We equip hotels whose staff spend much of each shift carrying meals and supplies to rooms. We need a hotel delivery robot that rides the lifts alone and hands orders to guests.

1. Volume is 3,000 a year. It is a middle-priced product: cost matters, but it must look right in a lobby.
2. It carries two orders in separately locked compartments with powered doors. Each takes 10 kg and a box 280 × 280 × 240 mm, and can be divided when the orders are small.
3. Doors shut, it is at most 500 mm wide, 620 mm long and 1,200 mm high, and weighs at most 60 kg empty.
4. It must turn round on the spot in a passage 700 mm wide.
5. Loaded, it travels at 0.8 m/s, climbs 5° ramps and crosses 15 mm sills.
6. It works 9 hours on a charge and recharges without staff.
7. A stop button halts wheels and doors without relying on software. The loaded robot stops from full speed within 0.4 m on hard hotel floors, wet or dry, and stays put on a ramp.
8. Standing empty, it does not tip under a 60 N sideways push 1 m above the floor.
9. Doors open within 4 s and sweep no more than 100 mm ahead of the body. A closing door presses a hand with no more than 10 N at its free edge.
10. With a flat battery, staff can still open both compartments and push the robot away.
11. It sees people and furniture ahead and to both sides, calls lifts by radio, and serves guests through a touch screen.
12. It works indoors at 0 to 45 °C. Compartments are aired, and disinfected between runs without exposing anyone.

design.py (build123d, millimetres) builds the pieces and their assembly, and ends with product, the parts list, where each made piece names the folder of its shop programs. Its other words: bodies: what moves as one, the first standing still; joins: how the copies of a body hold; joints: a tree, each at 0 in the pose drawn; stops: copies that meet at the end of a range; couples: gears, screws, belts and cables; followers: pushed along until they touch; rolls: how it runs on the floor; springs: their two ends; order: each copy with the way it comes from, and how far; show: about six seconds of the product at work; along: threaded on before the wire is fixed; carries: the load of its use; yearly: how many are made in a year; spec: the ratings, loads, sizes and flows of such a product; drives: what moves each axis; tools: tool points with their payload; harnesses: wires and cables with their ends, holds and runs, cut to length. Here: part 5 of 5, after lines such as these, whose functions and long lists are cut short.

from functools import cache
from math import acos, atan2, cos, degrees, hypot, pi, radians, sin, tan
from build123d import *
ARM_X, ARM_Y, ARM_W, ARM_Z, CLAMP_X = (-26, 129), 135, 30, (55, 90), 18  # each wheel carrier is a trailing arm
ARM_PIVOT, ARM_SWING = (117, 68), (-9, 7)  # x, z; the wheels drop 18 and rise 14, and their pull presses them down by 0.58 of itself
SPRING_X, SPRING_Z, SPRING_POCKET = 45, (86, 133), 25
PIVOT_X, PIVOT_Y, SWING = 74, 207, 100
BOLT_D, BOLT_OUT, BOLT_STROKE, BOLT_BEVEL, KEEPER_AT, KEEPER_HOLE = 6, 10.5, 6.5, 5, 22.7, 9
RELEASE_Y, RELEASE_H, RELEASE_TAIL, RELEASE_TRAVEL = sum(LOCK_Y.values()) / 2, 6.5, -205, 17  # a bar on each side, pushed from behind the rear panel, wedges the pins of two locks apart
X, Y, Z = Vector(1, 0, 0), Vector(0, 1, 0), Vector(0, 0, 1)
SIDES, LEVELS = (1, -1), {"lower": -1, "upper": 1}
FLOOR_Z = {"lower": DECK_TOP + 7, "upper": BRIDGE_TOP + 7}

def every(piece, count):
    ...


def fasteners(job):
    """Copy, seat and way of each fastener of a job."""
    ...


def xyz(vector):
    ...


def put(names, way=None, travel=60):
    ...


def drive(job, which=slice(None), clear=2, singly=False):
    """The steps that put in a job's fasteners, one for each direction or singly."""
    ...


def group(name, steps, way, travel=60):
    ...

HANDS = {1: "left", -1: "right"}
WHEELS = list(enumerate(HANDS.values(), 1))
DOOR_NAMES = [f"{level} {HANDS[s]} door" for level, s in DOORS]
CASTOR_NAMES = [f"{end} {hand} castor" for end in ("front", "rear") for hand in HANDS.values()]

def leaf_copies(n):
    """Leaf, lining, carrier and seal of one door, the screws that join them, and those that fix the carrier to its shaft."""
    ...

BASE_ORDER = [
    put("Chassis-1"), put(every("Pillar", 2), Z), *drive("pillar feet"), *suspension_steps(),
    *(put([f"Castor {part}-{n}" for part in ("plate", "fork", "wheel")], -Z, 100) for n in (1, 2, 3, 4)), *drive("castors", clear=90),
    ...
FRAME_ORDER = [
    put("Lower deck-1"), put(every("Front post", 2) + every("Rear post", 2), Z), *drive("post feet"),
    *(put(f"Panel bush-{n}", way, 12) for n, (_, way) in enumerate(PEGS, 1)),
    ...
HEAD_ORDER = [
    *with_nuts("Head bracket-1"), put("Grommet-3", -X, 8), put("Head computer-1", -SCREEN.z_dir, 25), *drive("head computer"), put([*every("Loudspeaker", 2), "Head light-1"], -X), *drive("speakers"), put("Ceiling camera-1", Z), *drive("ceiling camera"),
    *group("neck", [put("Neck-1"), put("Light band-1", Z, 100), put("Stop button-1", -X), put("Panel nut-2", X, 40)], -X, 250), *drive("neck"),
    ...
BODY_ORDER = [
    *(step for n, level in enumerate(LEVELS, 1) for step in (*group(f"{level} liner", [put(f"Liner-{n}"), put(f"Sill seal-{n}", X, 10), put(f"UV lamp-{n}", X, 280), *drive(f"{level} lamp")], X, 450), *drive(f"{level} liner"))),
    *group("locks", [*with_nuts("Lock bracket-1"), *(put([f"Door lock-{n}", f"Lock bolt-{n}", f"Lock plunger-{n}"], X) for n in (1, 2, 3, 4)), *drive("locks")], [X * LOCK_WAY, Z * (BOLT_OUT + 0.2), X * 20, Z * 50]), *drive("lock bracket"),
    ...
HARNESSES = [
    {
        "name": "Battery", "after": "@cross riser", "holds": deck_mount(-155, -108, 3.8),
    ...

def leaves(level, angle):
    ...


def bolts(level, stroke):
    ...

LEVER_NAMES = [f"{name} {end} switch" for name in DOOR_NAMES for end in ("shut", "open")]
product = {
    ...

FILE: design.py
    "stops": [
        {"joint": "suspension", "at": ARM_SWING[0], "between": ["Rebound buffer-1", "Chassis-1"]},
        {"joint": "suspension", "at": ARM_SWING[1], "between": ["Axle clamp-1", "Bump buffer-1"]},
        *({"joint": name, "at": 0, "between": [leaf_copies(n)[0][0], f"Door buffer-{n}"]} for n, name in enumerate(DOOR_NAMES, 1)),
        *({"joint": name, "at": SWING, "between": [f"Door carrier-{n}", f"Stop sleeve-{n}"]} for n, name in enumerate(DOOR_NAMES, 1)),
        *({"joint": f"{level} partition", "at": 0, "between": [f"Partition-{n}", f"Liner-{n}"]} for n, level in enumerate(LEVELS, 1)),
        *({"joint": f"{hand} emergency release", "at": at, "between": [f"Release bar-{n}", "Cross bar-1"]} for n, hand in enumerate(HANDS.values(), 1) for at in (0, RELEASE_TRAVEL)),
    ],
    "couples": [{"follows": f"{name} pinion", "drive": name, "ratio": -1, "between": [f"Door pinion-{n}", f"Door gear-{n}"]} for n, name in enumerate(DOOR_NAMES, 1)],
    "followers": [{"joint": name, "between": [f"Switch lever-{k + 1}", f"Door cam-{k + 1}"], "toward": 1} for k, name in enumerate(LEVER_NAMES)],
    "springs": [{"copy": f"Spring-{n}", "from": ["frame", [SPRING_X, s * ARM_Y, SPRING_Z[1]]], "to": [f"{HANDS[s]} carrier", [SPRING_X, s * ARM_Y, SPRING_Z[0]]]} for n, s in enumerate(SIDES, 1)],
    "rolls": {"along": xyz(X), "wheels": [[f"{hand} wheel", f"Tyre-{n}"] for n, hand in WHEELS] + [[f"{name} wheel", f"Castor wheel-{n}"] for n, name in enumerate(CASTOR_NAMES, 1)]},
    "drives": [
        *({"joint": f"{hand} wheel", "by": [f"Hub motor stator-{n}", f"Hub motor rotor-{n}"], "rated": 8, "peak": 15, "speed": 556, "brake": True} for n, hand in WHEELS),
        *({"joint": name, "by": [f"Door motor-{n}", f"Door motor shaft-{n}"], "rated": 1.4, "peak": 1.4, "speed": 36} for n, name in enumerate(DOOR_NAMES, 1)),  # the bridge's current limit sets the peak
        *({"joint": f"{name} bolt", "by": [f"Door lock-{n}", f"Lock bolt-{n}"], "rated": 0.5, "peak": 2, "speed": 100} for n, name in enumerate(DOOR_NAMES, 1)),  # the coil only draws the bolt; a spring in the lock throws it
    ],
    "tools": [{"on": f"Liner-{n}", "at": [0, 0, z + 2], "payload_kg": 10} for n, z in enumerate(FLOOR_Z.values(), 1)],
    "carries": [{"on": [name], "newtons": 100} for name in every("Liner", 2)],
    "harnesses": HARNESSES,
    "order": [
        *BASE_ORDER,
        *group("frame", FRAME_ORDER, Z), *drive("pillar tops"), *drive("riser tops", singly=True),
        *group("head", HEAD_ORDER, Z, 100), *(put(name, [Z * -40, X * -150]) for name, _, _ in fasteners("head")[2:]),
        *BODY_ORDER,
    ],
    "show": [
        {"move": {"roll": 300}, "seconds": 1.4},
        {"light": True, "seconds": 0.4},
        {"move": bolts("upper", BOLT_STROKE), "seconds": 0.2},
        {"move": leaves("upper", SWING), "seconds": 2.8, "steady": True},
        {"move": leaves("upper", 0), "seconds": 2.8, "steady": True},
        {"move": {**bolts("upper", 0), **bolts("lower", BOLT_STROKE)}, "seconds": 0.2},
        {"move": leaves("lower", SWING), "seconds": 2.8, "steady": True},
        {"move": leaves("lower", 0), "seconds": 2.8, "steady": True},
        {"move": bolts("lower", 0), "seconds": 0.2},
        {"move": {"roll": 0}, "seconds": 1.4},
    ],
    "spec": {"size": [549, 459, 1081], "grams": 48000, "volts": 48, "watts": 55, "run_hours": 9, "celsius": [0, 45]},
}
